We supply small motors to a large maker of packaging machines, and the yearly price talks are coming up again. They want an AC servo motor for their smallest axes: 100 W, 220 V class, 3,000 rpm rated and 6,000 at most, 0.32 N m continuous and 0.95 N m peak. It needs 23-bit position feedback and IP65, since water and gear oil get to the shaft end. Volume is 50,000 a year. To survive their price cuts we need a works cost of about 38 euros with leads.

It bolts to their usual 40 mm servo face: a 30 H7 recess 3 mm deep, a 22 mm hole behind it, and two M4 screws on a 46 mm circle, put in from the motor's side on one diagonal. Their couplings want an 8 h6 shaft reaching 25 mm from the face, a 3 x 3 x 14 key at the tip and an M3 thread in the end. Count on 70 N across the shaft at mid-key and 55 N along it, with bearings good for 20,000 hours at rated speed. The plate carries off 50 W. Motors sit side by side at 45 mm pitch, with 90 mm behind the face and 15 mm above the body for cable fittings. Keep it under 500 g, because some axes carry the next one. Their drive has a 310 V bus, and their extension cables plug onto short leads, a 4-way for power and a 9-way for feedback, both Mini-Universal MATE-N-LOK. The feedback cable brings 5 V, RS-485 and a 3.6 V cell for the turn count. Winding to case must stand 1,500 V AC for a minute.

We're a small-motor shop. There's money for dies and moulds, but none for new winding machines, and I don't want any soldering at final assembly.

The designer's answer:

## What the shaft asks of the body

100 W at 3,000 rpm is 0.32 N m. The side load acts at mid-key, 18 mm from the mounting face. The bearing centres lie 4 and 54.5 mm behind the face, so the front bearing carries 70 x 72.5 / 50.5 = 100 N and the rear one 30 N. Bending at the front bearing is 70 x 22 = 1,540 N mm, or 31 MPa in the 8 mm shaft.

The mounting screws come from behind, so two opposite corners of the body must stay open along its length. The 45 mm pitch puts both cable fittings on one face.

## Choices that set the layout

| Question | Taken | Other option | Why it loses |
|---|---|---|---|
| Stator core | whole stamped rings, wound through the slot openings | twelve segments, wound apart and closed into a ring | takes more copper, but needs new winding and closing machines |
| Body | aluminium extrusion | die-cast tube | 1° of draft over 46.8 mm is 0.8 mm a side; the wall at the open corners is only 1.0 mm over the stator |
| Holding it together | two M2.5 screws from each end | four through-bolts | two corners belong to the mounting screws |
| Feedback | optical disc | magnetic chip at the shaft's end | about 17 bits, 64 times too coarse |
| Insulation | potted winding | air gaps and varnish | the winding board's edge is 0.65 mm from the earthed bore; a 310 V bus wants about 3 mm over a surface |

The extrusion also serves the price: it brings both corner scoops without milling. They have a 3.9 mm radius, enough for an M4 head on a 7.6 mm spring washer.

## Torque from a 36 mm stator

A 36 mm stator leaves 2 mm of housing at the flats. Its bore is 20.6 mm and the rotor is 20 mm, a running gap of 0.3 mm. With a 30.45 mm stack the rotor's volume is 9.6 cm³, and 0.343 N m asks a shear of 0.343 / (2 x 9.6e-6) = 18 kPa at its surface.

There are twelve teeth and ten poles, with 77 turns of 0.236 mm wire a tooth. I estimate 25 V per 1,000 rpm between leads when cold. That is 1.73 x 25 / 104.7 = 0.41 N m/A, and about a tenth less with magnets at 120 °C. So 0.92 A gives about 0.343 N m. At 2.85 A I count on 1.02 N m, a little under proportion, as the steel begins to saturate. Seal, bearings and iron take 0.02. There is no gearing, so the rest reaches the shaft.

The hot copper makes 1.5 x 18.3 ohm x 0.92² x 1.45 = 34 W. Drag adds 0.02 x 314 = 6 W. Rated torque therefore needs the customer's plate. Epoxy carries the coils' heat to the housing.

The magnets are bonded to a laminated core and banded with aramid. At 6,000 rpm each 2.8 g magnet pulls with 0.0028 x 0.00865 x 628² = 9.6 N, under 0.1 MPa on its bond.

## Holding the disc's gap

The code disc runs 0.4 mm from a fixed slit. A wave washer preloads the bearings with 18 N, so a 55 N pull would overcome it and draw the disc toward the slit. The rear bearing therefore locates the shaft: its outer ring sits between a shoulder and a circlip, with retaining compound. The front ring slides. A collar on the encoder hub meets the shield after 0.2 mm, before glass can touch glass.

An inward push loads the rear 626 with 55 + 18 = 73 N. With 30 N across, the equivalent load is about 133 N; (2,340 / 133)³ million turns is about 30,000 h at 3,000 rpm. The front 698 lasts longer: 100 N on its 2,240 N rating gives about 62,000 h.

## Eight million steps a turn

The disc has 512 lines, and each period is divided by 16,384: together 2²³. At the 8.7 mm track radius, 2 µm off centre is 47 arc seconds, some 300 steps. So the disc is centred on the running shaft before its glue is cured, and the board is calibrated against a master encoder. The LED's leads plug into sockets in the board, which avoids a solder joint at final assembly.

## Water, pull and plugs

A lip seal faces outward at the shaft. O-rings close the three body joints, and rubber closes on each cable. Crimped ferrules stop both leads: the power lead's bears on a rib of the cap, the encoder lead's pulls through its rubber seal against the clamp. The phases plug onto three posts under the power cap. The earth core has over 5 mm of slack and comes taut last.

## Pieces

| Pieces | Material | Process and what it asks |
|---|---|---|
| Housing | 6063-T6 | extruded, sawn; bore steps down from the rear for one chucking |
| Flange, shield, encoder cover | A380 | die-cast with draft; seats machined |
| Stator and rotor sheets | M270-35A, 0.35 mm | stamped, interlocked in the die |
| Insulators, encoder carrier | PPS-GF40 | injection-moulded |
| Phase socket and plug | PBT-GF30 V0 | injection-moulded |
| Power cap, cable clamp | PA6-GF30 V0 | injection-moulded |
| Grommet, clamp seal; cap gasket | NBR | compression-moulded; die-cut |
| Shaft | 42CrMo4 | turned, knurled, milled, hardened at the seal, ground |
| Encoder hub | brass C360 | turned |
| Balance rings | brass C260 | stamped, bore sized |
| Coil pins, phase posts | brass C260 | cut wire, tinned |
| Winding and encoder boards | FR4 | etched |

Bought: bearings, lip seal, O-rings, circlip, wave washer, magnets, aramid roving, slot liners, wire, resins, optics, key, spring pin, screws and washers, ferrules, earth lug, connectors and cable.

## Assembly and service

1. Fit liners and insulators to the stator pack, wind it and solder the winding board on.
2. Shrink the stator into the hot housing, pin it, solder the phase posts from the open rear and pot it.
3. Build the rotor with its bearings and shield, slide it in from the rear, then fit the flange and lip seal.
4. Plug in the phases, screw the earth lug down and close the cap.
5. Fit the encoder, centre its disc, calibrate it, then close the cover.

The signal cores have 75 mm of length folded behind the board, so the cover can stand 50 mm off while the plug is worked. The potted stator is replaced with its housing.

## Check against the brief

| Target | Verdict |
|---|---|
| 100 W, 0.32 N m continuous | to be tested: about 0.323 N m, a 1% margin on an estimate; a shortfall needs more sheets in the stack |
| 0.95 N m peak | to be tested: about 1.00 N m |
| 6,000 rpm on 310 V | to be tested: back-EMF is 150 V rms, 212 V peak, which leaves 98 V for the winding's own drop, still to be worked out from its inductance |
| Bearings 20,000 h | met: about 30,000 h at the rear, the worse one |
| Mounting face and shaft | met: pilot 29.99 mm and 2.5 high, boss 20 mm, two 4.5 mm holes on 46 mm; shaft 7.995 mm, reaching 25 mm, with a 3 x 3 x 14 key and M3 thread |
| 45 mm pitch, 90 mm behind the face | met: 40 and 79.5 mm |
| 15 mm for fittings | missed: the power cap is 12.6 mm high, but the encoder cable leaves upward and its 18.6 mm bend takes it to at least 28 mm; its outlet must lie flat like the power lead's, unless the buyer, still to be asked, has the room |
| 500 g | to be weighed: about 420 g |
| Plate takes 50 W | met: about 40 W; winding temperature to be tested |
| 1,500 V | to be tested; 0.5 mm of resin at 18 kV/mm gives 9 kV, the slots rely on 0.2 mm liners |
| IP65 | to be tested |
| 23 bits, turn count | to be tested; the board's firmware is still to be written |
| Customer's cables | met: 4-way and 9-way plugs of that series |
| No new winding machines | to be tested: our winders must work in a 1.2 mm lane |
| No soldering at final assembly | met: the phase posts are soldered before potting, the phase contacts when the leads are made up |
| 38 euros | not costed; served by the extrusion, cast ends and die-stacked cores; parts and leads must be priced at 50,000 a year before the talks |

Weak spots still open: the housing is 0.8 mm thick where the scoops pass the rear seat, and 0.5 mm at the seat's chamfered mouth. The extrusion's tolerance must be worked out there, and the shrink fit's stress in the 1.0 mm wall over the stator, before the die is cut. One cap screw's hole runs through to the stator and relies on threadlocker to seal it; if that leaks in the IP65 test, the screw needs a sealing washer. The winding has no temperature sensor, so the drive's overload trip must protect it; the buyer has to tell us whether it can be set for this motor.

design.py (build123d, millimetres) builds the pieces and their assembly, and ends with product, the parts list, where each made piece names the folder of its shop programs. Its other words: bodies: what moves as one, the first standing still; joins: how the copies of a body hold; joints: a tree, each at 0 in the pose drawn; flexible: thin and springy; cables: drawn only; order: each copy with the way it comes from, and how far; show: about six seconds of the product at work; stands: false if it is held, hung or bolted down; mounted: what a wall, door or bench holds; part_of: the larger machine; in_place: wound, tied or threaded where it sits; yearly: how many are made in a year; spec: the ratings, loads, sizes and flows of such a product; drives: what moves each axis; tools: tool points with their payload. Part 1 of 2:

FILE: design.py
"""AC servo motor: 40 mm frame, 100 W, 220 V, 3000 rpm, 10 poles, 12 slots, 23-bit optical encoder, IP65."""
import math

from build123d import *

# The shaft points along +x and the mounting face is x = 0. Pieces on the motor's axis are built along their own z, with their y up.

# ---- Body
FRAME = 40
HALF = FRAME / 2
AXIS_HEIGHT = HALF
FLANGE_T = 6.5
HOUSING_L = 46.8
SHIELD_T = 2.7
COVER_L = 23.5
HOUSING_X = -FLANGE_T - HOUSING_L  # the housing's rear face
COVER_X = HOUSING_X - SHIELD_T  # the cover's rim
CORNER_R = 3
SCOOP_MOUTH, SCOOP_ROOT, SCOOP_R, SCOOP_EDGE_R = 12, 12.6, 3.9, 1.5  # 3.9 round each mounting hole, for an M4 socket head on its 7.6 spring washer
NOTCH_MOUTH, NOTCH_ROOT, NOTCH_R = 12.4, 13, 3.2  # in the flange, round the body screws
BODY_SCREW_AT = 16.5
BODY_SCREWS = [(BODY_SCREW_AT, BODY_SCREW_AT), (-BODY_SCREW_AT, -BODY_SCREW_AT)]
LEAD_IN = 0.3
OUTER_DRAFT, CORE_DRAFT, MOULD_DRAFT, CAST_FILLET = 1.5, 3.5, 1, 0.7
RECESS_FILLET, POCKET_LEDGE = 0.5, 0.6

# ---- Screws
M2, M2_5, M3 = 2, 2.5, 3
PITCH = {M2: 0.4, M2_5: 0.45, M3: 0.5}
MOUTH, SHORT_RUN_OUT = 0.2, 1.6  # a tapped hole's chamfer; pitches of run-out in a thin wall
CLEARANCE = {M2: 2.3, M2_5: 2.8}
PAN_HEAD_D, PAN_HEAD_H = 4, 1.6  # ISO 7045 M2
SOCKET_HEAD_D, SOCKET_HEAD_H, SOCKET_AF = 4.5, 2.5, 2  # ISO 4762 M2.5
KNURL_TEETH, KNURL_DEPTH, KNURL_H = 24, 0.1, 1.8
PLAIN_WASHER = (2.2, 5, 0.3)  # ISO 7089 M2
SPRING_WASHER = {M2: (2.1, 4, 0.4), M2_5: (2.6, 4.8, 0.5)}  # bore, outside, thickness
BODY_SCREW_L, COVER_SCREW_L, FITTING_SCREW_L, BOARD_SCREW_L, HUB_SCREW_L, EARTH_SCREW_L = 8, 25, 8, 16, 6, 4

# ---- Spigots, with radial O-ring grooves for a 1 mm cord
SPIGOT_L, COVER_SPIGOT_L, SPIGOT_PLAY = 2.7, 3, 0.03
CORD, GROOVE_W, GROOVE_DEPTH, GROOVE_AT = 1, 1.3, 0.8, 0.7
FRONT_SEAT_D, REAR_SEAT_D = 35, 36.5  # the front seat's size serves the cover too

# ---- Bearings: bore, outside, width, inner ring's shoulder
FRONT_BEARING = (8, 19, 6, 11.5)  # 698
REAR_BEARING = (6, 19, 6, 10.2)  # 626, which locates the rotor: over 30000 h at 3000 rpm under 73 N of thrust and 30 N across
FRONT_BEARING_X, REAR_BEARING_X = -7, -57.5  # their rear faces
BEARING_PLAY, BEARING_GRIP = 0.02, 0.005
CIRCLIP_T, CIRCLIP_W, CIRCLIP_LUG, CIRCLIP_HOLE_D, CIRCLIP_GROOVE_D, CIRCLIP_GROOVE_W = 1, 2.2, 4.1, 2, 20, 1.1  # DIN 472 19 x 1
WAVE_GAP, WAVE_D, WAVE_BORE, WAVE_T, WAVE_PRELOAD, WAVES = 1.2, 18.5, 14.5, 0.2, 0.6, 3
LIP_SEAL_D, LIP_SEAL_W = 14, 4  # 8 x 14 x 4, of DIN 3760's form A

# ---- Front flange: the trade's 40 mm servo flange, pilot 30 h7, two holes of 4.5 on a 46 circle
PILOT_D, PILOT_H = 29.99, 2.5
BOSS_D, BOSS_H = 20, 6.5
MOUNT_PCD, MOUNT_HOLE_D = 46, 4.5
MOUNT_AT = MOUNT_PCD / 2 * math.cos(math.radians(45))
MOUNT_HOLES = [(-MOUNT_AT, MOUNT_AT), (MOUNT_AT, -MOUNT_AT)]
NOTCH_DEPTH = 3.5
FLANGE_HUB_Z, FLANGE_RECESS_R, FLANGE_HOLE_D = -7.5, 15.2, 9
FLANGE_POCKET_R, FLANGE_POCKET_Z, FLANGE_RIBS, RIB_W = 11.6, -2, 6, 2
FRONT_SEAT_FLOOR = FRONT_BEARING_X + FRONT_BEARING[2] + WAVE_GAP

# ---- Stator
SHEET_STEEL, SHEET_T, SHEETS = "electrical steel M270-35A", 0.35, 87  # the strip comes with its insulating coat on both faces
STACK_L = SHEET_T * SHEETS
STACK_FRONT_X = -13.5
STACK_X = STACK_FRONT_X - STACK_L
DIMPLE_PEG_D, DIMPLE_PEG_H, DIMPLE_GRIP = 1, 0.2, 0.02  # interlocks: the die presses each sheet's pegs into the sheet before
STATOR_DIMPLE_R, STATOR_DIMPLES, ROTOR_DIMPLE_R, ROTOR_DIMPLES = 16.7, 6, 6, 5
STATOR_D, STATOR_SHRINK, STATOR_BORE = 36, 0.05, 20.6
STATOR_PIN_D, STATOR_PIN_L, STATOR_PIN_X = 1.5, 4, -41.5  # ISO 8752; clocks the stator, and holds it when the housing is hot
STATOR_NOTCH_W, STATOR_NOTCH_DEPTH = 1.6, 0.6
SLOTS, TOOTH_W, SLOT_OPENING = 12, 2.6, 1.6
SLOT_HALF_ANGLE = 180 / SLOTS
TIP_LAND, SLOT_NECK, SLOT_BOTTOM, SLOT_CORNER_R = 10.8, 11.2, 16.2, 0.5  # along the slot's middle line
STACK_HOLE_D, STACK_HOLE_R, STACK_HOLES = 1, 16.9, 3
LINER_T, LINER_OVER, LINER_PLAY = 0.2, 0.8, 0.05  # each end lies against the flanks of the insulator's bars
INSULATOR_D, INSULATOR_T = 34.8, 1.1
INNER_WALL_R, INNER_WALL_T, INNER_WALL_W, INNER_WALL_H = 10.5, 0.9, 4, 2.6
OUTER_WALL_H, WIRE_NOTCH_W, WIRE_NOTCH_Z = 3.3, 1.8, 2.5
PEG_PLAY, PEG_L = 0.1, 1
# 77 turns take 65% of a coil's section, and two coils leave a lane of 1.2 for the winding needle
COIL_FROM, COIL_TO, COIL_BUILD_IN, COIL_BUILD_OUT, COIL_BEND_R, WIRE_D = 11.4, 15.6, 0.93, 2.05, 0.3, 0.26
PIN_D, PIN_L, PIN_POINT, PIN_DEPTH, PIN_R = 0.6, 4, 0.1, 1.2, 16.6
PIN_ANGLES = [180 / SLOTS * (k - 0.5) for k in range(2 * SLOTS)]  # two to each tooth
WRAP_D, WRAP_H = 1.1, 0.6
WINDING_BOARD_D, WINDING_BOARD_BORE, WINDING_BOARD_T, PIN_HOLE_D = 35.2, 22.4, 1.6, 0.8
WINDING_BOARD_X = STACK_X - OUTER_WALL_H - WINDING_BOARD_T
POTTING_GAP, POTTING_RECESS_R, POTTING_SKIN = 0.2, 11.9, 0.5  # its ends stay clear of both spigots and of the shield's hub

# ---- Phase socket and plug, from the middle of the lead slot on the housing's top
PHASE_PIN_D, PHASE_PIN_L, PHASE_PIN_END = 0.8, 11, 13.2  # the posts; their lower ends above the axis
PHASE_PITCH = 4.2  # each post passes midway between two coil pins
PHASE_YS = (-PHASE_PITCH, 0, PHASE_PITCH)
PHASE_FOOT_H, PHASE_FLOOR, PHASE_SHROUD_H, PHASE_SHROUD_T, PHASE_PLAY = 1.6, 0.4, 3.4, 0.85, 0.1
PHASE_PLUG_T, PHASE_PLUG_W, PHASE_PLUG_TOP, PHASE_PLUG_ROOF, PHASE_KEY = 3.6, 12, 6.6, 0.8, 0.9
PHASE_FAN = (38, 14, -3)  # the ways of the three cores out of the plug
CONTACT_D, CONTACT_L, CONTACT_GRIP, CONTACT_PINCH = 1.8, 4.8, 0.05, 0.01

# ---- Rotor
POLES, ROTOR_D, BAND_T, MAGNET_T, MAGNET_ANGLE, BOND_T = 10, 20, 0.1, 2.5, 32, 0.05
MAGNET_R = ROTOR_D / 2 - BAND_T
CORE_R = MAGNET_R - MAGNET_T - BOND_T
CORE_BORE, CORE_GRIP, SPACER_W, SPACER_H = 9, 0.04, 0.45, 0.4
RING_T, RING_D = 1.5, 19.4

# ---- Shaft: 8 h6, with a DIN 6885 keyway 3 x 1.8
SHAFT_D, SHAFT_TIP = 7.995, 25
KEY_W, KEY_L, KEYWAY_DEPTH, KEY_GRIP = 3, 14, 1.8, 0.02  # the keyway is P9
KEYWAY_FLOOR = FRONT_BEARING[0] / 2 - KEYWAY_DEPTH
COLLAR_D, NECK_D, STUB_D, SHAFT_END = 10.5, 8.5, 4.99, -62
TIP_THREAD_L, STUB_THREAD_L = 8, 5.5
KNURL_END = STACK_X - RING_T - 0.5

# ---- Housing
BODY_THREAD_L = 6
REAR_SEAT_L = 8.4  # runs on past the winding board
TIP_RELIEF_D, TIP_RELIEF_L = 2.2, 1.2  # for the tips of the cover screws
LEAD_SLOT_X, LEAD_SLOT_L, LEAD_SLOT_W = WINDING_BOARD_X - PHASE_PIN_D / 2, 12.4, 3.6
EARTH_X, EARTH_Y, EARTH_ANGLE = -49, 10, 90

# ---- Rear shield
SHIELD_BACK = -SHIELD_T - COVER_SPIGOT_L  # the encoder's face, from the shield's front face
SHIELD_WEB, SHIELD_HUB_R, SHIELD_HUB_TOP_R, SHIELD_HUB_Z, SHIELD_RECESS_R = 2, 11.5, 11.2, 3.7, 15.7
SHIELD_SPOKE_Z, SHIELD_SPOKE_W, SHIELD_HOLE_D, SHIELD_RELIEF_D, SHIELD_RELIEF_L = -1, 4.4, 9.5, 16, 0.3
ENCODER_PILOT_D, ENCODER_PILOT_H, ENCODER_PILOT_PLAY = 11.5, 1, 0.04  # centres the carrier on the bearing
ENCODER_X = HOUSING_X + SHIELD_BACK

# ---- Encoder cover
COVER_W, COVER_DRAFT, COVER_WALL = 39.8, 1, 1.8
COVER_RIM_L, COVER_RIM_STEP = 0.8, 0.2  # the band along the shield
COVER_SCOOP = [(COVER_W / 2, 12.4, 1.3), (12.6, 12.8, 3.6), (12.1, COVER_W / 2, 1.3)]  # one corner, fuller beside its screw
COVER_SCREW_FAR, COVER_SCREW_NEAR = 17.2, 10.2
COVER_SCREWS = [(COVER_SCREW_FAR, COVER_SCREW_NEAR), (-COVER_SCREW_NEAR, COVER_SCREW_FAR), (-COVER_SCREW_FAR, -COVER_SCREW_NEAR), (COVER_SCREW_NEAR, -COVER_SCREW_FAR)]
HEAD_NOTCH_R, HEAD_NOTCH_DEPTH, COVER_EDGE_R = 2.6, 2.1, 0.4
COVER_ROOM_R, COVER_ROOM_DRAFT, COVER_ROOM_FILLET, COVER_SEAT_L = 17.2, 1.5, 2.5, 3.5
OUTLET_X, PAD_L, PAD_W, PAD_TOP, PAD_DRAFT = -71, 11, 19.4, 21.2, 3
OUTLET_HOLE_D, CLAMP_SCREW_Y, CLAMP_THREAD_L = 6.5, 7.5, 3.7
FERRULE_D, FERRULE_L, FERRULE_PLAY = 7.8, 2.5, 0.2  # crimped on each lead's jacket, it takes pull and push; a hexagon on the power lead

# ---- Encoder cable clamp and its seal, from the pad's top
CABLE_D = 6
SEAL_L, SEAL_W, SEAL_T, SEAL_SQUEEZE = 12.2, 21, 1.8, 0.45
CLAMP_L, CLAMP_W, CLAMP_H, CLAMP_DRAFT, CLAMP_CORNER_R = 11.8, 20.2, 3.8, 4, 0.9
CLAMP_HOLE_D, HEAD_SINK_D, HEAD_SINK = 6.8, 4.3, 0.6
CONE_D, CONE_TOP_D, CONE_H, CONE_SQUEEZE = 9.6, 8, 2.2, 0.35
FOOT_D = 4  # the feet that limit the squeeze

# ---- Power cap, from the middle of its two screws on the housing's top
CAP_X, CAP_Y = -41.3, 3
CAP_REAR, CAP_FRONT, CAP_W, CAP_TOP_W, CAP_H = -13.8, 10.7, 27, 22, 12.6
CAP_BAND, CAP_EAVE, CAP_RIDGE, CAP_CORNER_R, CAP_EDGE_R = 4.5, 6.2, -6.8, 0.8, 0.6
CAP_SCREW_Y, POCKET_W, POCKET_FLOOR = 10.2, 6, 4.7
DIMPLE_D, DIMPLE_Z, DIMPLE_DEPTH = 1.3, 4, 0.6
CAP_WALL, CAP_REAR_WALL, SLEEVE_D, CAP_THREAD_L = 1.8, 2.8, 5.4, 4
GASKET_T, GASKET_SQUEEZE, GASKET_INSET = 1.1, 0.3, 0.2  # 0.3 thicker than its seam, so that the squeeze outlasts the moulds' scatter
POWER_Z = 5
GROMMET_R, GROMMET_COLLAR_R, GROMMET_COLLAR_L, GROMMET_SQUEEZE, CAP_RIB_T, CAP_RIB_R = 4.2, 5.2, 2.2, 0.3, 1.2, 3.2
GROMMET_BACK = CAP_FRONT - CAP_WALL - GROMMET_COLLAR_L
FERRULE_X = GROMMET_BACK - CAP_RIB_T - FERRULE_PLAY - FERRULE_L  # between the cap's two ribs

ENCODER_TURN = 180  # its socket faces away from the outlet
ENCODER_D, CARRIER_H, CARRIER_T = 32.2, 10.4, 1.2
CARRIER_BORE = ENCODER_PILOT_D + ENCODER_PILOT_PLAY
CARRIER_WALL_R, CARRIER_BOSS_D = 11.8, 4.8
BOARD_T, BOARD_SCREW_R, BOARD_SCREW_ANGLES, BOARD_HOLE_D = 1, 13.4, (0, 120, 240), 2.2
DOWEL_R, DOWEL_ANGLES, DOWEL_D, DOWEL_L, DOWEL_PLAY = 13.6, (50, 210), 1.5, 1, 0.05
TRACK_R, TOWER_W = 8.7, 5.6  # the light path stands at 180 degrees
LED_D, LED_H, LED_FLANGE_D, LED_FLANGE_H, LED_LEAD_W, LED_LEAD_PITCH = 3, 5.2, 3.8, 1, 0.5, 2.54  # a T-1 lamp
LED_Z, LED_LEAD_Z, LED_PLAY = 1.8, 0.4, 0.05  # the undersides of its flange and of its formed leads
LED_PAD_R, LED_HOLE_D, LED_SOCKET_L, LED_SOCKET_RIM = 14, 1.3, 3, 0.2
LEAD_WAY_W, LEAD_SHAFT_T, LEAD_GUIDE_D, LEAD_POST_WALL, LEAD_POST_H = 3.8, 1.6, 0.9, 0.9, 8.6
SLIT_W, SLIT_T, SLIT_GAP, SLIT_PLAY, SLIT_SINK = 4, 0.55, 0.4, 0.04, 0.4
SLIT_Z = LED_Z + LED_H + 0.1
DISC_D, DISC_BORE, DISC_T, DISC_SHIFT = 21, 7, 1, 0.1  # it can shift so far on its hub to be centred
DISC_AT, TOWER_H = SLIT_Z + SLIT_T + SLIT_GAP, SLIT_Z + SLIT_SINK
HUB_D, HUB_COLLAR_D, HUB_COLLAR_T, HUB_STOP_GAP = 8.4, 10.8, 1, 0.2
HUB_BORE, HUB_BORE_L, HUB_SEAT, HUB_HEAD_D = 5, 4.9, 6.3, 4.8  # from the hub's nose
RECEIVER_W, RECEIVER_H = 5, 0.9
SOCKET_W, SOCKET_L, SOCKET_H, SOCKET_Y = 9, 4.3, 2.9, 7.5  # JST SH, 7 ways
PLUG_W, PLUG_L, PLUG_H, PLUG_DEPTH, WAYS, WAY_PITCH = 7.6, 5, 1.8, 3, 7, 1

# ---- Leads and their plugs (TE Mini-Universal MATE-N-LOK)
PHASE_D, SIGNAL_D = 1.3, 0.6
LOOP_X, LOOP_DROP, LOOP_HALF_W, LOOP_HALF_H, LOOP_R, LOOP_PITCH = -75.8, 5, 11, 8.5, 4, 0.65  # the signal cores' service loop behind the encoder board
LUG_D, LUG_T, LUG_BARREL_D, LUG_REACH, LUG_H = 4.5, 0.5, 2.2, 3.4, 3.4
EARTH_ARCH_Z = 47.7  # the earth core's loop under the cap's roof
MATE_PITCH, MATE_RIM, MATE_BODY_L, MATE_NOSE_L = 4.2, 0.7, 13, 10.7


# ---------------------------------------------------------------- sketches
def polar(radius, angle):
    return radius * math.cos(math.radians(angle)), radius * math.sin(math.radians(angle))


def turned_by(point, angle):
    """A corner (x, y, ...) turned about the origin."""
    c, s = polar(1, angle)
    return (point[0] * c - point[1] * s, point[0] * s + point[1] * c, *point[2:])


def slope(angle):
    return math.tan(math.radians(angle))


def outline(corners, plane=Plane.XY):
    """A polygon of corners (x, y) or (x, y, radius)."""
    with BuildSketch(plane) as sketch:
        Polygon(*[c[:2] for c in corners], align=None)
        for x, y, *radius in corners:
            if radius and radius[0]:
                fillet(sketch.vertices().sort_by_distance((x, y, 0))[0], radius[0])
    return sketch.sketch


def drafted(sketch, amount, angle, end_radius=0):
    """An extrusion that narrows by its draft angle, or with a negative one widens; its far end may be rounded."""
    prisms = []
    for face in sketch.faces():
        with BuildPart() as prism:
            extrude(face, amount)
            sides = [f for f in prism.faces() if abs(f.normal_at().dot(face.normal_at())) < 0.5]
            draft(sides, Plane(face), angle if amount > 0 else -angle)
            if end_radius:
                fillet(prism.edges().group_by(Axis.Z)[-1 if amount > 0 else 0], end_radius)
        prisms.append(prism.part)
    return prisms


def half_section(profile):
    """A profile of (radius, z), ready to revolve about z."""
    return outline(profile, Plane.XZ)


def closed(profile):
    """An open profile of (radius, z), led back along the axis."""
    return [(0, profile[0][1]), *profile, (0, profile[-1][1])]


def drilled_depth(d, length, run_out=3):
    """To the drill's point, under a thread of that length and its run-out in pitches."""
    return length + run_out * PITCH[d] + (d - PITCH[d]) / 2 * slope(31)


def tapped_hole(d, length, run_out=3):
    """A blind tapped hole from z = 0 down, with a chamfered mouth."""
    core, end = (d - PITCH[d]) / 2, length + run_out * PITCH[d]
    with BuildPart() as hole:
        revolve(half_section([(0, 0), (d / 2 + MOUTH, 0), (d / 2, -MOUTH), (d / 2, -length), (core, -length), (core, -end), (0, -drilled_depth(d, length, run_out))]), Axis.Z)
    return hole.part


def spigot_profile(seat_d, root, way, length=SPIGOT_L):
    """A spigot with its O-ring groove and lead-in, from its root to its end."""
    r, floor = (seat_d - SPIGOT_PLAY) / 2, seat_d / 2 - GROOVE_DEPTH
    steps = [(r, 0), (r, GROOVE_AT), (floor, GROOVE_AT), (floor, GROOVE_AT + GROOVE_W), (r, GROOVE_AT + GROOVE_W), (r, length - LEAD_IN), (r - LEAD_IN, length)]
    return [(radius, root + way * z) for radius, z in steps]


def kidneys(inner, outer, count, rib, z, first=0):
    """The pockets between a hub, a rim and their ribs."""
    with BuildSketch(Plane.XY.offset(z)) as sketch:
        Circle(outer)
        Circle(inner, mode=Mode.SUBTRACT)
        with PolarLocations(outer / 2, count, first):
            Rectangle(outer + 2, rib, mode=Mode.SUBTRACT)
        fillet(sketch.vertices(), 1.2)
    return sketch.sketch


def arch(radius, centre, bottom, x):
    """A round top on flanks that lean out, across the cap at x."""
    foot = radius + (centre - bottom) * slope(MOULD_DRAFT)
    with BuildSketch(Plane.YZ.offset(x)) as sketch:
        with BuildLine():
            Polyline((-radius, centre), (-foot, bottom), (foot, bottom), (radius, centre))
            ThreePointArc((radius, centre), (0, centre + radius), (-radius, centre))
        make_face()
    return sketch.sketch


HOUSING_HALF = [(HALF, HALF, CORNER_R), (-SCOOP_MOUTH, HALF, SCOOP_EDGE_R), (-SCOOP_ROOT, SCOOP_ROOT, SCOOP_R), (-HALF, SCOOP_MOUTH, SCOOP_EDGE_R)]
HOUSING_OUTLINE = [turned_by(c, a) for a in (0, 180) for c in HOUSING_HALF]
FLANGE_OUTLINE = [turned_by((HALF, HALF, CORNER_R), a) for a in range(0, 360, 90)]
COVER_OUTLINE = [turned_by(c, a) for a in range(0, 360, 90) for c in COVER_SCOOP]


# ---------------------------------------------------------------- flange, housing, shield, cover
FLANGE_FRONT = [(PILOT_D / 2, 0), (PILOT_D / 2, PILOT_H - LEAD_IN), (PILOT_D / 2 - LEAD_IN, PILOT_H),
                (BOSS_D / 2, PILOT_H), (BOSS_D / 2, BOSS_H - LEAD_IN), (BOSS_D / 2 - LEAD_IN, BOSS_H)]
FLANGE_SPIGOT = spigot_profile(FRONT_SEAT_D, -FLANGE_T, -1)
FRONT_SEAT_R = (FRONT_BEARING[1] + BEARING_PLAY) / 2
FLANGE_BEARING_SEAT = [(FRONT_SEAT_R + LEAD_IN, FLANGE_HUB_Z), (FRONT_SEAT_R, FLANGE_HUB_Z + LEAD_IN), (FRONT_SEAT_R, FRONT_SEAT_FLOOR),
                       (FLANGE_HOLE_D / 2, FRONT_SEAT_FLOOR), (FLANGE_HOLE_D / 2, BOSS_H - LIP_SEAL_W)]
FLANGE_SEAL_SEAT = [(LIP_SEAL_D / 2 + LEAD_IN, BOSS_H), (LIP_SEAL_D / 2, BOSS_H - LEAD_IN), (LIP_SEAL_D / 2, BOSS_H - LIP_SEAL_W)]
FLANGE_RECESS = [(FLANGE_RECESS_R + 0.2, -FLANGE_T - SPIGOT_L), (FLANGE_RECESS_R, FLANGE_HUB_Z, RECESS_FILLET)]


def flange_notches():
    """Room for the heads of the body screws, below the mounting face."""
    corner = [(NOTCH_ROOT, NOTCH_ROOT, NOTCH_R), (HALF + 1, NOTCH_MOUTH), (HALF + 1, HALF + 1), (NOTCH_MOUTH, HALF + 1)]
    return [outline([turned_by(c, a) for c in corner], Plane.XY.offset(-NOTCH_DEPTH)) for a in (0, 180)]


def flange_pockets():
    mouths = kidneys(FLANGE_POCKET_R, FLANGE_RECESS_R - POCKET_LEDGE, FLANGE_RIBS, RIB_W, FLANGE_HUB_Z)
    return drafted(mouths, FLANGE_POCKET_Z - FLANGE_HUB_Z, CORE_DRAFT, CAST_FILLET)


def make_front_flange():
    with BuildPart() as flange:
        extrude(outline(FLANGE_OUTLINE, Plane.XY.offset(-FLANGE_T)), FLANGE_T, taper=OUTER_DRAFT)
        for notch in flange_notches():
            add(drafted(notch, NOTCH_DEPTH, -OUTER_DRAFT), mode=Mode.SUBTRACT)
        revolve(half_section(closed(FLANGE_FRONT)), Axis.Z)
        revolve(half_section(closed(FLANGE_SPIGOT)), Axis.Z)
        revolve(half_section(closed(FLANGE_RECESS)), Axis.Z, mode=Mode.SUBTRACT)
        add(flange_pockets(), mode=Mode.SUBTRACT)
        revolve(half_section(closed(FLANGE_BEARING_SEAT)), Axis.Z, mode=Mode.SUBTRACT)
        revolve(half_section(closed(FLANGE_SEAL_SEAT)), Axis.Z, mode=Mode.SUBTRACT)
        with Locations(*MOUNT_HOLES):
            Hole(MOUNT_HOLE_D / 2)
        with Locations(*BODY_SCREWS):
            Hole(CLEARANCE[M2_5] / 2)
    return flange.part


# The bore steps down from the rear, so that all three seats are cut in one chucking; z = 0 is the rear face.
STATOR_STOP = STACK_FRONT_X - HOUSING_X
HOUSING_BORE = [(REAR_SEAT_D / 2 + LEAD_IN, 0), (REAR_SEAT_D / 2, 2 * LEAD_IN), (REAR_SEAT_D / 2, REAR_SEAT_L), (STATOR_D / 2, REAR_SEAT_L + 1),
                (STATOR_D / 2, STATOR_STOP), (FRONT_SEAT_D / 2, STATOR_STOP), (FRONT_SEAT_D / 2, HOUSING_L - 2 * LEAD_IN), (FRONT_SEAT_D / 2 + LEAD_IN, HOUSING_L)]
HOUSING_TOP = Plane((0, HALF, -HOUSING_X), x_dir=(0, 0, 1), z_dir=(0, 1, 0))  # its x and y are the product's
THROUGH_TAPS = [(CAP_X, CAP_Y - CAP_SCREW_Y), (EARTH_X, EARTH_Y)]
BLIND_TAP = (CAP_X, CAP_Y + CAP_SCREW_Y)
TOP_WALL = 7  # the deepest that the top wall gets under a through hole


def make_housing():
    body_thread, cap_thread = tapped_hole(M2_5, BODY_THREAD_L), tapped_hole(M2, CAP_THREAD_L, SHORT_RUN_OUT)
    with BuildPart() as housing:
        extrude(outline(HOUSING_OUTLINE), HOUSING_L)
        revolve(half_section(closed(HOUSING_BORE)), Axis.Z, mode=Mode.SUBTRACT)
        with BuildSketch(HOUSING_TOP):
            with Locations((LEAD_SLOT_X, 0)):
                SlotOverall(LEAD_SLOT_L, LEAD_SLOT_W, rotation=90)
            with Locations(*THROUGH_TAPS):
                Circle(M2 / 2)
            with Locations((STATOR_PIN_X, 0)):
                Circle(STATOR_PIN_D / 2)
        extrude(amount=-TOP_WALL, mode=Mode.SUBTRACT)
        with Locations(HOUSING_TOP.location * Pos(*BLIND_TAP)):
            add(cap_thread, mode=Mode.SUBTRACT)
        with Locations(*[Pos(x, y, HOUSING_L) for x, y in BODY_SCREWS], *[Pos(x, y) * Rot(180, 0, 0) for x, y in BODY_SCREWS]):
            add(body_thread, mode=Mode.SUBTRACT)
        with BuildSketch():
            with Locations(*COVER_SCREWS):
                Circle(TIP_RELIEF_D / 2)
        extrude(amount=TIP_RELIEF_L, mode=Mode.SUBTRACT)
    return housing.part


# z = 0 is the face that lies on the housing.
SHIELD_FRONT_SPIGOT = spigot_profile(REAR_SEAT_D, 0, 1)
SHIELD_REAR_SPIGOT = spigot_profile(FRONT_SEAT_D, -SHIELD_T, -1, COVER_SPIGOT_L)
REAR_SEAT_R, REAR_SEAT_FLOOR = (REAR_BEARING[1] + BEARING_PLAY) / 2, REAR_BEARING_X - HOUSING_X
SHIELD_BEARING_SEAT = [(REAR_SEAT_R + LEAD_IN, SHIELD_HUB_Z), (REAR_SEAT_R, SHIELD_HUB_Z - LEAD_IN), (REAR_SEAT_R, REAR_SEAT_FLOOR),
                       (SHIELD_RELIEF_D / 2, REAR_SEAT_FLOOR), (SHIELD_RELIEF_D / 2, REAR_SEAT_FLOOR - SHIELD_RELIEF_L),
                       (SHIELD_HOLE_D / 2, REAR_SEAT_FLOOR - SHIELD_RELIEF_L), (SHIELD_HOLE_D / 2, SHIELD_BACK - ENCODER_PILOT_H)]
SHIELD_PILOT = [(ENCODER_PILOT_D / 2 - LEAD_IN, SHIELD_BACK - ENCODER_PILOT_H), (ENCODER_PILOT_D / 2, SHIELD_BACK - ENCODER_PILOT_H + LEAD_IN), (ENCODER_PILOT_D / 2, SHIELD_BACK)]
SHIELD_RECESS = [(SHIELD_HUB_TOP_R, SHIELD_HUB_Z), (SHIELD_HUB_R, SHIELD_SPOKE_Z, RECESS_FILLET),
                 (SHIELD_RECESS_R, SHIELD_SPOKE_Z, RECESS_FILLET), (SHIELD_RECESS_R + 0.4, SHIELD_HUB_Z)]
CIRCLIP_Z = REAR_SEAT_FLOOR + REAR_BEARING[2]
ENCODER_FRAME = Rot(0, 180, 0)  # the encoder's pieces stand on the shield's rear face and grow backward
SPOKE_ANGLES = [180 - ENCODER_TURN - a for a in BOARD_SCREW_ANGLES]
SHIELD_TAPS = [polar(BOARD_SCREW_R, a) for a in SPOKE_ANGLES]
SHIELD_DOWEL = polar(DOWEL_R, 180 - ENCODER_TURN - DOWEL_ANGLES[0])


def shield_pockets():
    mouths = kidneys(SHIELD_HUB_R + POCKET_LEDGE, SHIELD_RECESS_R - POCKET_LEDGE, len(SPOKE_ANGLES), SHIELD_SPOKE_W, SHIELD_SPOKE_Z, SPOKE_ANGLES[0])
    return drafted(mouths, SHIELD_BACK + SHIELD_WEB - SHIELD_SPOKE_Z, CORE_DRAFT, CAST_FILLET)


def make_rear_shield():
    with BuildPart() as shield:
        add(drafted(outline(HOUSING_OUTLINE), -SHIELD_T, OUTER_DRAFT))
        revolve(half_section(closed(SHIELD_FRONT_SPIGOT)), Axis.Z)
        revolve(half_section(closed(SHIELD_REAR_SPIGOT)), Axis.Z)
        revolve(half_section(closed(SHIELD_PILOT)), Axis.Z)
        with BuildSketch():
            Circle(SHIELD_HUB_R)
        extrude(amount=SHIELD_HUB_Z)
        revolve(half_section(SHIELD_RECESS), Axis.Z, mode=Mode.SUBTRACT)
        add(shield_pockets(), mode=Mode.SUBTRACT)
        revolve(half_section(closed(SHIELD_BEARING_SEAT)), Axis.Z, mode=Mode.SUBTRACT)
        with BuildSketch(Plane.XY.offset(CIRCLIP_Z)):
            Circle(CIRCLIP_GROOVE_D / 2)
        extrude(amount=CIRCLIP_GROOVE_W, mode=Mode.SUBTRACT)
        with Locations(*BODY_SCREWS):
            Hole(CLEARANCE[M2_5] / 2)
        with Locations(*COVER_SCREWS, *SHIELD_TAPS):
            Hole(M2 / 2)
        with Locations(SHIELD_DOWEL):
            Hole(DOWEL_D / 2)
    return shield.part


# The cover is built like the encoder: z = 0 is its rim, and it grows backward.
COVER_ROOM_L = COVER_L - COVER_WALL
COVER_ROOM = [(COVER_ROOM_R, 0), (COVER_ROOM_R - COVER_ROOM_L * slope(COVER_ROOM_DRAFT), COVER_ROOM_L, COVER_ROOM_FILLET)]
COVER_SEAT = [(FRONT_SEAT_D / 2 + LEAD_IN, 0), (FRONT_SEAT_D / 2, LEAD_IN), (FRONT_SEAT_D / 2, COVER_SEAT_L)]
COVER_PAD = Plane((0, PAD_TOP, COVER_X - OUTLET_X), x_dir=(0, 0, 1), z_dir=(0, 1, 0))
COVER_HOLES = [(-x, y) for x, y in COVER_SCREWS]
FERRULE_SEAT_D, FERRULE_SEAT_L = FERRULE_D + FERRULE_PLAY, FERRULE_L + FERRULE_PLAY


def cover_shell(stock=0):
    """The cover as it is cast, with stock on its rim."""
    corners = [(-x, y, r) for x, y, r in reversed(COVER_OUTLINE)]
    body = offset(outline(corners), -COVER_RIM_STEP)
    left, low = HEAD_NOTCH_R - COVER_SCREW_FAR, COVER_SCREW_NEAR - HEAD_NOTCH_R
    notch = [(left, low, HEAD_NOTCH_R), (left, HALF), (-HALF - 1, HALF), (-HALF - 1, low)]
    with BuildPart() as shell:
        add(drafted(body, COVER_L, COVER_DRAFT))
        fillet(shell.edges().group_by(Axis.Z)[-1], COVER_EDGE_R)
        extrude(outline(corners), COVER_RIM_L)
        for angle in range(0, 360, 90):
            seat = outline([turned_by(c, angle) for c in notch], Plane.XY.offset(COVER_L - HEAD_NOTCH_DEPTH))
            add(drafted(seat, HEAD_NOTCH_DEPTH, -CORE_DRAFT), mode=Mode.SUBTRACT)
        with BuildSketch(COVER_PAD, mode=Mode.PRIVATE) as pad:
            RectangleRounded(PAD_L, PAD_W, CLAMP_CORNER_R)
        add(drafted(pad.sketch, HALF - 1 - PAD_TOP, -PAD_DRAFT))
        if stock:
            extrude(outline(corners), -stock)
        revolve(half_section(closed([(COVER_ROOM_R + stock * slope(COVER_ROOM_DRAFT), -stock), COVER_ROOM[1]])), Axis.Z, mode=Mode.SUBTRACT)
    return shell.part


def make_encoder_cover():
    shell, thread = cover_shell(), tapped_hole(M2, CLAMP_THREAD_L, SHORT_RUN_OUT)
    with BuildPart() as cover:
        add(shell)
        revolve(half_section(closed(COVER_SEAT)), Axis.Z, mode=Mode.SUBTRACT)
        with Locations(*COVER_HOLES):
            Hole(CLEARANCE[M2] / 2)
        with BuildSketch(COVER_PAD):
            Circle(OUTLET_HOLE_D / 2)
        extrude(amount=-TOP_WALL, mode=Mode.SUBTRACT)
        with BuildSketch(COVER_PAD):
            Circle(FERRULE_SEAT_D / 2)
        extrude(amount=-FERRULE_SEAT_L, mode=Mode.SUBTRACT)
        with Locations(*[COVER_PAD.location * Pos(0, y) for y in (-CLAMP_SCREW_Y, CLAMP_SCREW_Y)]):
            add(thread, mode=Mode.SUBTRACT)
    return cover.part


# ---------------------------------------------------------------- cable fittings
CAP_SCREWS = [(0, -CAP_SCREW_Y), (0, CAP_SCREW_Y)]
CLAMP_SCREWS = [(0, -CLAMP_SCREW_Y), (0, CLAMP_SCREW_Y)]


def cap_block(wall=0, rear_wall=0):
    """The cap's outer form, or with walls the room in it."""
    lean, top, rear, front = slope(MOULD_DRAFT), CAP_H - wall, CAP_REAR + rear_wall, CAP_FRONT - wall
    pitch = (CAP_H - CAP_EAVE) / (CAP_RIDGE - CAP_REAR)
    drop = wall * math.hypot(1, pitch)
    eave = CAP_EAVE + rear_wall * pitch - drop
    side = [(rear, GASKET_T), (front, GASKET_T), (front - (top - GASKET_T) * lean, top), (CAP_RIDGE + (drop - wall) / pitch, top), (rear + (eave - GASKET_T) * lean, eave)]
    flank = [(CAP_W / 2 - wall, GASKET_T), (CAP_W / 2 - wall - (CAP_BAND - GASKET_T) * lean, CAP_BAND), (CAP_TOP_W / 2 - 0.8 * wall, top)]
    with BuildPart() as block:
        extrude(outline(side, Plane.XZ), CAP_W, both=True)
        extrude(outline(flank + [(-y, z) for y, z in reversed(flank)], Plane.YZ), CAP_W, both=True, mode=Mode.INTERSECT)
        fillet(block.edges() - block.edges().group_by(Axis.Z)[0], CAP_EDGE_R)
    return block.part


def cap_pockets(wall=0):
    """The two screw pockets at their floor, open to the sides."""
    with BuildSketch(Plane.XY.offset(POCKET_FLOOR - wall)) as sketch:
        with Locations(*[(0, y * 1.5) for _, y in CAP_SCREWS]):
            SlotCenterToCenter(CAP_SCREW_Y, POCKET_W + 2 * wall, rotation=90)
    return sketch.sketch


def cap_room():
    """What the mould's core forms: the hollow, less pocket walls, sleeves, and the two ribs and two cheeks that box the ferrule in."""
    block, back = cap_block(CAP_WALL, CAP_REAR_WALL), FERRULE_X - FERRULE_PLAY - CAP_RIB_T
    with BuildPart() as room:
        add(block)
        add(drafted(cap_pockets(CAP_WALL - 0.3), CAP_H, -MOULD_DRAFT), mode=Mode.SUBTRACT)
        with BuildSketch(Plane.XY.offset(GASKET_T), mode=Mode.PRIVATE) as sleeves:
            with Locations(*[(0, y * 1.5) for _, y in CAP_SCREWS]):
                SlotCenterToCenter(CAP_SCREW_Y, SLEEVE_D, rotation=90)
        add(drafted(sleeves.sketch, POCKET_FLOOR, -MOULD_DRAFT), mode=Mode.SUBTRACT)
        with BuildSketch(Plane.XY.offset(GASKET_T), mode=Mode.PRIVATE) as ribs:
            with Locations((GROMMET_BACK - CAP_RIB_T / 2, 0), (back + CAP_RIB_T / 2, 0)):
                Rectangle(CAP_RIB_T, CAP_W)
            with Locations((FERRULE_X + FERRULE_L / 2, 0)), GridLocations(0, FERRULE_D + FERRULE_PLAY + CAP_RIB_T, 1, 2):
                Rectangle(FERRULE_L + CAP_RIB_T, CAP_RIB_T)
        add(drafted(ribs.sketch, CAP_H, -MOULD_DRAFT / 2), mode=Mode.SUBTRACT)
        extrude(arch(CAP_RIB_R, POWER_Z, GASKET_T, GROMMET_BACK + 0.5), back - GROMMET_BACK - 1)
    return room.part


def cap_mouth():
    return arch(GROMMET_R, POWER_Z, GASKET_T, CAP_FRONT)


def make_power_cap():
    block, room = cap_block(), cap_room()
    with BuildPart() as cap:
        add(block)
        add(room, mode=Mode.SUBTRACT)
        add(drafted(cap_pockets(), CAP_H, -MOULD_DRAFT), mode=Mode.SUBTRACT)
        extrude(cap_mouth(), -CAP_WALL - 0.5, mode=Mode.SUBTRACT)
        with BuildSketch():
            with Locations(*CAP_SCREWS):
                Circle(FOOT_D / 2)
        extrude(amount=GASKET_T)
        with Locations(*CAP_SCREWS):
            Hole(CLEARANCE[M2] / 2)
        with BuildSketch(Plane.YZ.offset(CAP_REAR)):
            with Locations((0, DIMPLE_Z)):
                Circle(DIMPLE_D / 2)
        extrude(amount=DIMPLE_DEPTH, mode=Mode.SUBTRACT)
    return cap.part


def make_cap_gasket():
    """Drawn at its free thickness; the cap's feet limit the squeeze."""
    rear, front = CAP_REAR + CAP_REAR_WALL, GROMMET_BACK - CAP_RIB_T
    with BuildPart() as gasket:
        with BuildSketch():
            with Locations(((CAP_REAR + CAP_FRONT) / 2, 0)):
                RectangleRounded(CAP_FRONT - CAP_REAR - 2 * GASKET_INSET, CAP_W - 2 * GASKET_INSET, CAP_CORNER_R)
            with Locations(((rear + front) / 2, 0)):
                RectangleRounded(front - rear, CAP_W - 2 * CAP_WALL, CAP_CORNER_R, mode=Mode.SUBTRACT)
            with Locations(*CAP_SCREWS):
                Circle(FOOT_D / 2 + 1)
                Circle(FOOT_D / 2, mode=Mode.SUBTRACT)
        extrude(amount=GASKET_T + GASKET_SQUEEZE)
    return gasket.part


def make_power_grommet():
    """Its nose is larger than the cap's mouth, which closes it on the cable; its collar keeps it in the cap."""
    with BuildPart() as grommet:
        extrude(arch(GROMMET_R + GROMMET_SQUEEZE, POWER_Z, GASKET_T, CAP_FRONT - CAP_WALL), CAP_WALL)
        extrude(arch(GROMMET_COLLAR_R, POWER_Z, GASKET_T, GROMMET_BACK), GROMMET_COLLAR_L)
        with BuildSketch(Plane.YZ.offset(GROMMET_BACK)):
            with Locations((0, POWER_Z)):
                Circle(CABLE_D / 2)
        extrude(amount=CAP_FRONT - GROMMET_BACK, mode=Mode.SUBTRACT)
    return grommet.part


PHASE_PIN_PLACES = [Pos(0, y, PHASE_PIN_END - HALF) for y in PHASE_YS]
CONTACT_TOP = PHASE_PLUG_TOP - PHASE_PLUG_ROOF
CONTACT_PLACES = [Pos(0, y, CONTACT_TOP - CONTACT_L) * Rot(0, 0, angle) for y, angle in zip(PHASE_YS, PHASE_FAN)]


def keyed(z, play=0):
    """The phase plug's outline: two bevelled corners let it in one way only."""
    x, y = (PHASE_PLUG_T + play) / 2, (PHASE_PLUG_W + play) / 2
    return outline([(x, -y, 0.3), (x, y, 0.3), (PHASE_KEY - x, y), (-x, y - PHASE_KEY), (-x, PHASE_KEY - y), (PHASE_KEY - x, -y)], Plane.XY.offset(z))


def phase_socket_form():
    """Its foot fills the housing's lead slot, and its shroud stands on the housing's top."""
    rim = PHASE_PLAY + 2 * PHASE_SHROUD_T
    with BuildPart() as form:
        with BuildSketch():
            RectangleRounded(PHASE_PLUG_T + rim, PHASE_PLUG_W + rim, PHASE_SHROUD_T)
        extrude(amount=PHASE_SHROUD_H, taper=MOULD_DRAFT / 2)
        add(drafted(keyed(PHASE_FLOOR, PHASE_PLAY), PHASE_SHROUD_H, -MOULD_DRAFT / 2), mode=Mode.SUBTRACT)
        chamfer(form.faces().sort_by(Axis.Z)[-1].inner_wires()[0].edges(), 0.25)
        with BuildSketch():
            SlotOverall(LEAD_SLOT_L - PHASE_PLAY, LEAD_SLOT_W - PHASE_PLAY, rotation=90)
        extrude(amount=-PHASE_FOOT_H)
        chamfer(form.edges().group_by(Axis.Z)[0], LEAD_IN)
    return form.part


def make_phase_socket():
    """Moulded over its three posts, which reach down to the winding board."""
    form, pin = phase_socket_form(), make_phase_pin()
    with BuildPart() as socket:
        add(form)
        with Locations(*PHASE_PIN_PLACES):
            add(pin, mode=Mode.SUBTRACT)
    return socket.part


def wire_pin(d, length):
    with BuildPart() as pin:
        with BuildSketch():
            Circle(d / 2)
        extrude(amount=length)
        chamfer(pin.edges().filter_by(GeomType.CIRCLE), PIN_POINT)
    return pin.part


def make_phase_pin():
    return wire_pin(PHASE_PIN_D, PHASE_PIN_L)


def make_phase_plug():
    """Its contacts are pressed in from below, up to the roof, and each core leaves by a slot; the cap's roof keeps it on the posts."""
    with BuildPart() as plug:
        add(drafted(keyed(PHASE_PLUG_TOP, PHASE_PLAY), PHASE_FLOOR - PHASE_PLUG_TOP, MOULD_DRAFT / 2))
        with BuildSketch(Plane.XY.offset(CONTACT_TOP), mode=Mode.PRIVATE) as slots:
            with Locations(*[Pos(0, y) * Rot(0, 0, angle) for y, angle in zip(PHASE_YS, PHASE_FAN)]):
                Rectangle(PHASE_PLUG_T, PHASE_D, align=(Align.MIN, Align.CENTER))
        add(drafted(slots.sketch, -CONTACT_TOP, -MOULD_DRAFT / 2), mode=Mode.SUBTRACT)
        with BuildSketch():
            with Locations(*[(0, y) for y in PHASE_YS]):
                Circle((CONTACT_D - CONTACT_GRIP) / 2)
        extrude(amount=CONTACT_TOP, mode=Mode.SUBTRACT)
    return plug.part


def make_phase_contact():
    """A spring receptacle for a post, with a solder slot for the core in its closed end."""
    with BuildPart() as contact:
        with BuildSketch():
            Circle(CONTACT_D / 2)
        extrude(amount=CONTACT_L)
        with BuildSketch():
            Circle((PHASE_PIN_D - CONTACT_PINCH) / 2)
        extrude(amount=CONTACT_L - PHASE_D - 0.2, mode=Mode.SUBTRACT)
        with Locations((0, 0, CONTACT_L)):
            Box(CONTACT_D, PHASE_D / 2, 2 * PHASE_D, mode=Mode.SUBTRACT)
    return contact.part


CLAMP_TOP = SEAL_T + CLAMP_H
CLAMP_SEAT = [(CONE_D / 2, SEAL_T), (CONE_TOP_D / 2, SEAL_T + CONE_H), (CLAMP_HOLE_D / 2, SEAL_T + CONE_H), (CLAMP_HOLE_D / 2, CLAMP_TOP)]


def make_cable_clamp():
    with BuildPart() as clamp:
        with BuildSketch(Plane.XY.offset(SEAL_T)):
            RectangleRounded(CLAMP_L, CLAMP_W, CLAMP_CORNER_R)
        extrude(amount=CLAMP_H, taper=CLAMP_DRAFT)
        fillet(clamp.edges().group_by(Axis.Z)[-1], 0.3)
        with BuildSketch():
            with Locations(*CLAMP_SCREWS):
                Circle(FOOT_D / 2)
        extrude(amount=SEAL_T)
        revolve(half_section(closed(CLAMP_SEAT)), Axis.Z, mode=Mode.SUBTRACT)
        for x, y in CLAMP_SCREWS:
            with Locations((x, y, CLAMP_TOP)):
                CounterBoreHole(CLEARANCE[M2] / 2, HEAD_SINK_D / 2, HEAD_SINK)
    return clamp.part


def make_clamp_seal():
    """Gasket and grommet in one, drawn free: the clamp's cone closes it on the encoder cable."""
    with BuildPart() as seal:
        with BuildSketch():
            RectangleRounded(SEAL_L, SEAL_W, CLAMP_CORNER_R)
            with Locations(*CLAMP_SCREWS):
                Circle(FOOT_D / 2, mode=Mode.SUBTRACT)
        extrude(amount=SEAL_T + SEAL_SQUEEZE)
        revolve(half_section(closed([(r + CONE_SQUEEZE, z) for r, z in CLAMP_SEAT[:2]])), Axis.Z)
        Hole(CABLE_D / 2)
    return seal.part


# ---------------------------------------------------------------- stator
def flank(along, inset=0):
    """How far a tooth's flank lies from the slot's middle line."""
    return along * slope(SLOT_HALF_ANGLE) - (TOOTH_W / 2 + inset) / math.cos(math.radians(SLOT_HALF_ANGLE))


SLOT_SIDE = [(STATOR_BORE / 2 - 1, SLOT_OPENING / 2), (TIP_LAND, SLOT_OPENING / 2), (SLOT_NECK, flank(SLOT_NECK), 0.3), (SLOT_BOTTOM, flank(SLOT_BOTTOM), SLOT_CORNER_R)]
SLOT = [(x, -y, *r) for x, y, *r in SLOT_SIDE] + SLOT_SIDE[::-1]
SLOT_ANGLES = [SLOT_HALF_ANGLE * (2 * k + 1) for k in range(SLOTS)]
TOOTH_ANGLES = [SLOT_HALF_ANGLE * 2 * k for k in range(SLOTS)]
STACK_HOLE_ANGLES = [270 + 360 / STACK_HOLES * k for k in range(STACK_HOLES)]
NOTCH_FLOOR = STATOR_D / 2 - STATOR_NOTCH_DEPTH
STATOR_NOTCH = [(-STATOR_NOTCH_W / 2, NOTCH_FLOOR, 0.2), (STATOR_NOTCH_W / 2, NOTCH_FLOOR, 0.2), (STATOR_NOTCH_W / 2, STATOR_D / 2 + 0.4), (-STATOR_NOTCH_W / 2, STATOR_D / 2 + 0.4)]


STATOR_INTERLOCKS = [polar(STATOR_DIMPLE_R, 360 / STATOR_DIMPLES * k) for k in range(STATOR_DIMPLES)]
ROTOR_INTERLOCKS = [polar(ROTOR_DIMPLE_R, 360 / ROTOR_DIMPLES * k) for k in range(ROTOR_DIMPLES)]


def lamination(blank, interlocks, end):
    """A sheet with half-sheared pegs over their pits; in a pack's end sheet they are pierced through."""
    with BuildPart() as sheet:
        extrude(blank, SHEET_T)
        with BuildSketch():
            with Locations(*interlocks):
                Circle(DIMPLE_PEG_D / 2)
        extrude(amount=SHEET_T if end else DIMPLE_PEG_H, mode=Mode.SUBTRACT)
        if not end:
            with BuildSketch(Plane.XY.offset(SHEET_T)):
                with Locations(*interlocks):
                    Circle((DIMPLE_PEG_D + DIMPLE_GRIP) / 2)
            extrude(amount=DIMPLE_PEG_H)
    return sheet.part


def stator_blank():
    slot, notch = outline(SLOT), outline(STATOR_NOTCH)
    with BuildSketch() as blank:
        Circle((STATOR_D + STATOR_SHRINK) / 2)
        Circle(STATOR_BORE / 2, mode=Mode.SUBTRACT)
        with PolarLocations(0, SLOTS, SLOT_HALF_ANGLE):
            add(slot, mode=Mode.SUBTRACT)
        with Locations(*[polar(STACK_HOLE_R, a) for a in STACK_HOLE_ANGLES]):
            Circle(STACK_HOLE_D / 2, mode=Mode.SUBTRACT)
        add(notch, mode=Mode.SUBTRACT)
    return blank.sketch


def make_stator_lamination():
    return lamination(stator_blank(), STATOR_INTERLOCKS, False)


def make_stator_end_lamination():
    return lamination(stator_blank(), STATOR_INTERLOCKS, True)


LINER_L = STACK_L + 2 * LINER_OVER


def make_slot_liner():
    """Insulating paper, folded against the slot's bottom and flanks and in behind the tooth tips."""
    slot = outline(SLOT)
    with BuildPart() as liner:
        with BuildSketch():
            add(slot)
            offset(amount=-LINER_T, kind=Kind.INTERSECTION, mode=Mode.SUBTRACT)
            with Locations((STATOR_BORE / 2, 0)):
                Rectangle(4, SLOT_OPENING + 0.02, mode=Mode.SUBTRACT)
        extrude(amount=LINER_L)
    return liner.part


def liner_recesses():
    """Room under the insulator's walls for the liners' ends."""
    recess = offset(outline([corner[:2] for corner in SLOT[1:-1]]), LINER_PLAY, kind=Kind.INTERSECTION)
    with BuildPart() as recesses:
        with BuildSketch():
            with PolarLocations(0, SLOTS, SLOT_HALF_ANGLE):
                add(recess)
        extrude(amount=LINER_OVER + 2 * LINER_PLAY)
    return recesses.part

def make_front_insulator():
    """Lies on the stack's end, clocked by three pegs: a bar over each tooth, and walls that hold the end turns."""
    recesses, side = liner_recesses(), TOOTH_W / 2 - LINER_PLAY
    bar = outline([(-side, 0), (side, 0), (side, INSULATOR_T, 0.3), (-side, INSULATOR_T, 0.3)], Plane.YZ.offset(INNER_WALL_R + INNER_WALL_T))
    with BuildPart() as tooth:
        extrude(bar, PIN_R - INNER_WALL_R - INNER_WALL_T)
        with BuildSketch():
            with Locations((INNER_WALL_R + INNER_WALL_T / 2, 0)):
                Rectangle(INNER_WALL_T, INNER_WALL_W)
        extrude(amount=INNER_WALL_H)
    with BuildPart() as insulator:
        with BuildSketch():
            Circle(INSULATOR_D / 2)
            RegularPolygon(COIL_TO, SLOTS, major_radius=False, rotation=SLOT_HALF_ANGLE, mode=Mode.SUBTRACT)
        extrude(amount=OUTER_WALL_H)
        with PolarLocations(0, SLOTS):
            add(tooth.part)
        add(recesses, mode=Mode.SUBTRACT)
        with BuildSketch():
            with Locations(*[polar(STACK_HOLE_R, a) for a in STACK_HOLE_ANGLES]):
                Circle((STACK_HOLE_D - PEG_PLAY) / 2)
        extrude(amount=-PEG_L)
    return insulator.part


PIN_PLACES = [Pos(*polar(PIN_R, 180 - a), WIRE_NOTCH_Z - PIN_DEPTH) for a in PIN_ANGLES]  # in the rear insulator, which faces backward


def rear_insulator_form():
    """The front insulator's form, notched for the wire at each pin; the winding board rests on its wall."""
    front = make_front_insulator()
    with BuildPart() as form:
        add(front)
        with BuildSketch(Plane.XY.offset(WIRE_NOTCH_Z)):
            with PolarLocations(PIN_R, len(PIN_ANGLES), PIN_ANGLES[0]):
                Rectangle(3, WIRE_NOTCH_W)
        extrude(amount=OUTER_WALL_H, mode=Mode.SUBTRACT)
    return form.part


def make_rear_insulator():
    """Moulded over the coil pins."""
    form, pin = rear_insulator_form(), make_coil_pin()
    with BuildPart() as insulator:
        add(form)
        with Locations(*PIN_PLACES):
            add(pin, mode=Mode.SUBTRACT)
    return insulator.part


def make_coil():
    """77 turns round one tooth, which lies along x; both ends are wrapped round their pins at the rear."""
    width, length = TOOTH_W + 2 * LINER_T, STACK_L + 2 * INSULATOR_T
    wrap_z = -STACK_L / 2 - WIRE_NOTCH_Z
    with BuildPart() as coil:
        for x, build in ((COIL_FROM, COIL_BUILD_IN), (COIL_TO, COIL_BUILD_OUT)):
            with BuildSketch(Plane.YZ.offset(x)):
                RectangleRounded(width + 2 * build, length + 2 * build, COIL_BEND_R + build)
        loft(ruled=True)
        with BuildSketch(Plane.YZ.offset(COIL_FROM)):
            RectangleRounded(width, length, COIL_BEND_R)
        extrude(amount=COIL_TO - COIL_FROM, mode=Mode.SUBTRACT)
        for angle in PIN_ANGLES[:2]:
            pin = Vector(*polar(PIN_R, angle), wrap_z - WRAP_H / 2)
            start = Vector(*polar(COIL_TO - 0.5, angle), wrap_z - WRAP_H / 4)
            with BuildSketch(Plane(start, z_dir=pin - start)):
                Circle(WIRE_D / 2)
            extrude(amount=(pin - start).length)
            with Locations(pin):
                Cylinder(WRAP_D / 2, WRAP_H)
                Cylinder(PIN_D / 2, WRAP_H, mode=Mode.SUBTRACT)
    return coil.part


def make_coil_pin():
    return wire_pin(PIN_D, PIN_L)


def make_winding_board():
    with BuildPart() as board:
        with BuildSketch():
            Circle(WINDING_BOARD_D / 2)
            Circle(WINDING_BOARD_BORE / 2, mode=Mode.SUBTRACT)
            with Locations(*[polar(PIN_R, a) for a in PIN_ANGLES]):
                Circle(PIN_HOLE_D / 2, mode=Mode.SUBTRACT)
        extrude(amount=WINDING_BOARD_T)
    return board.part


def make_potting():
    """Epoxy, cast in the housing under vacuum round a mandrel; z = 0 lies in the mounting face. It fills the slots, leaves the bore open and closes over coils,
    pins and board, so that solid insulation parts all that is live from metal: the liners in the slots, and elsewhere 0.5 to 1.4 mm of resin, good for 9 kV or more."""
    front, rear, hub = -FLANGE_T - SPIGOT_L - POTTING_GAP, HOUSING_X + SPIGOT_L + POTTING_GAP, WINDING_BOARD_X - POTTING_SKIN
    bore, wall = STATOR_BORE / 2, [(r, z + HOUSING_X) for r, z in HOUSING_BORE[2:4]]
    slot, liner, coil, pin, post = outline(SLOT), make_slot_liner(), make_coil(), make_coil_pin(), make_phase_pin()
    front_insulator, rear_insulator, board = make_front_insulator(), rear_insulator_form(), make_winding_board()
    here = on_axis(0).inverse()
    with BuildPart() as potting:
        with BuildSketch(Plane.XY.offset(STACK_X)):
            with PolarLocations(0, SLOTS, SLOT_HALF_ANGLE):
                add(slot)
            Circle(bore, mode=Mode.SUBTRACT)
        extrude(amount=STACK_L)
        revolve(half_section([(bore, STACK_FRONT_X), (FRONT_SEAT_D / 2, STACK_FRONT_X), (FRONT_SEAT_D / 2, front), (bore, front)]), Axis.Z)
        revolve(half_section([(bore, hub), (POTTING_RECESS_R, hub), (POTTING_RECESS_R, rear), (REAR_SEAT_D / 2, rear), *wall, (bore, STACK_X)]), Axis.Z)
        with BuildSketch(here * HOUSING_TOP.offset(-PHASE_FOOT_H).moved(on_axis(HOUSING_X))):
            with Locations((LEAD_SLOT_X, 0)):
                SlotOverall(LEAD_SLOT_L, LEAD_SLOT_W, rotation=90)
            with Locations((rear, 0)):
                Rectangle(LEAD_SLOT_W, LEAD_SLOT_L, align=(Align.MAX, Align.CENTER), mode=Mode.SUBTRACT)
        extrude(amount=-2)
        for parts in ([Pos(0, 0, STACK_FRONT_X) * front_insulator, here * backward(STACK_X) * rear_insulator],
                      [Pos(0, 0, STACK_X - LINER_OVER) * Rot(0, 0, a) * liner for a in SLOT_ANGLES],
                      [here * backward(STACK_X) * place * pin for place in PIN_PLACES],
                      [Pos(0, 0, STACK_X + STACK_L / 2) * Rot(0, 0, a) * coil for a in TOOTH_ANGLES],
                      [here * backward(STACK_X - OUTER_WALL_H) * board],
                      [here * PHASE_PLACE * place * post for place in PHASE_PIN_PLACES]):
            add(parts, mode=Mode.SUBTRACT)
    return potting.solids().sort_by(SortBy.VOLUME)[-1]


# ---------------------------------------------------------------- rotor
FRONT_JOURNAL_R, REAR_JOURNAL_R, KNURL_R = (FRONT_BEARING[0] + BEARING_GRIP) / 2, (REAR_BEARING[0] + BEARING_GRIP) / 2, (CORE_BORE + CORE_GRIP) / 2
JOURNAL_END, COLLAR_END, NECK_END = FRONT_BEARING_X + FRONT_BEARING[2], STACK_FRONT_X + RING_T, REAR_BEARING_X + REAR_BEARING[2]
STUB_ROOT = REAR_BEARING_X + 0.1
# From the tip to the encoder's end; z = 0 lies in the mounting face.
SHAFT_FRONT = [(SHAFT_D / 2 - 0.5, SHAFT_TIP), (SHAFT_D / 2, SHAFT_TIP - 0.5), (SHAFT_D / 2, JOURNAL_END + 1), (FRONT_JOURNAL_R, JOURNAL_END),
               (FRONT_JOURNAL_R, FRONT_BEARING_X), (COLLAR_D / 2 - 0.2, FRONT_BEARING_X), (COLLAR_D / 2, FRONT_BEARING_X - 0.2), (COLLAR_D / 2, COLLAR_END)]
SHAFT_REAR = [(KNURL_R, COLLAR_END), (KNURL_R, KNURL_END), (NECK_D / 2, KNURL_END - 1), (NECK_D / 2, NECK_END), (REAR_JOURNAL_R, NECK_END),
              (REAR_JOURNAL_R, STUB_ROOT + 0.5), (STUB_D / 2, STUB_ROOT),
              (STUB_D / 2, SHAFT_END + LEAD_IN), (STUB_D / 2 - LEAD_IN, SHAFT_END)]
KEY_PLANE = Plane((0, KEYWAY_FLOOR, SHAFT_TIP), x_dir=(0, 0, 1), z_dir=(0, 1, 0))


def make_shaft():
    tip_thread, stub_thread = tapped_hole(M3, TIP_THREAD_L), tapped_hole(M2_5, STUB_THREAD_L)
    with BuildPart() as shaft:
        revolve(half_section(closed(SHAFT_FRONT + SHAFT_REAR)), Axis.Z)
        with BuildSketch(KEY_PLANE):
            SlotOverall(2 * KEY_L, KEY_W - KEY_GRIP)
        extrude(amount=KEY_W, mode=Mode.SUBTRACT)
        with Locations((0, 0, SHAFT_TIP)):
            add(tip_thread, mode=Mode.SUBTRACT)
        with Locations(Pos(0, 0, SHAFT_END) * Rot(180, 0, 0)):
            add(stub_thread, mode=Mode.SUBTRACT)
    return shaft.part
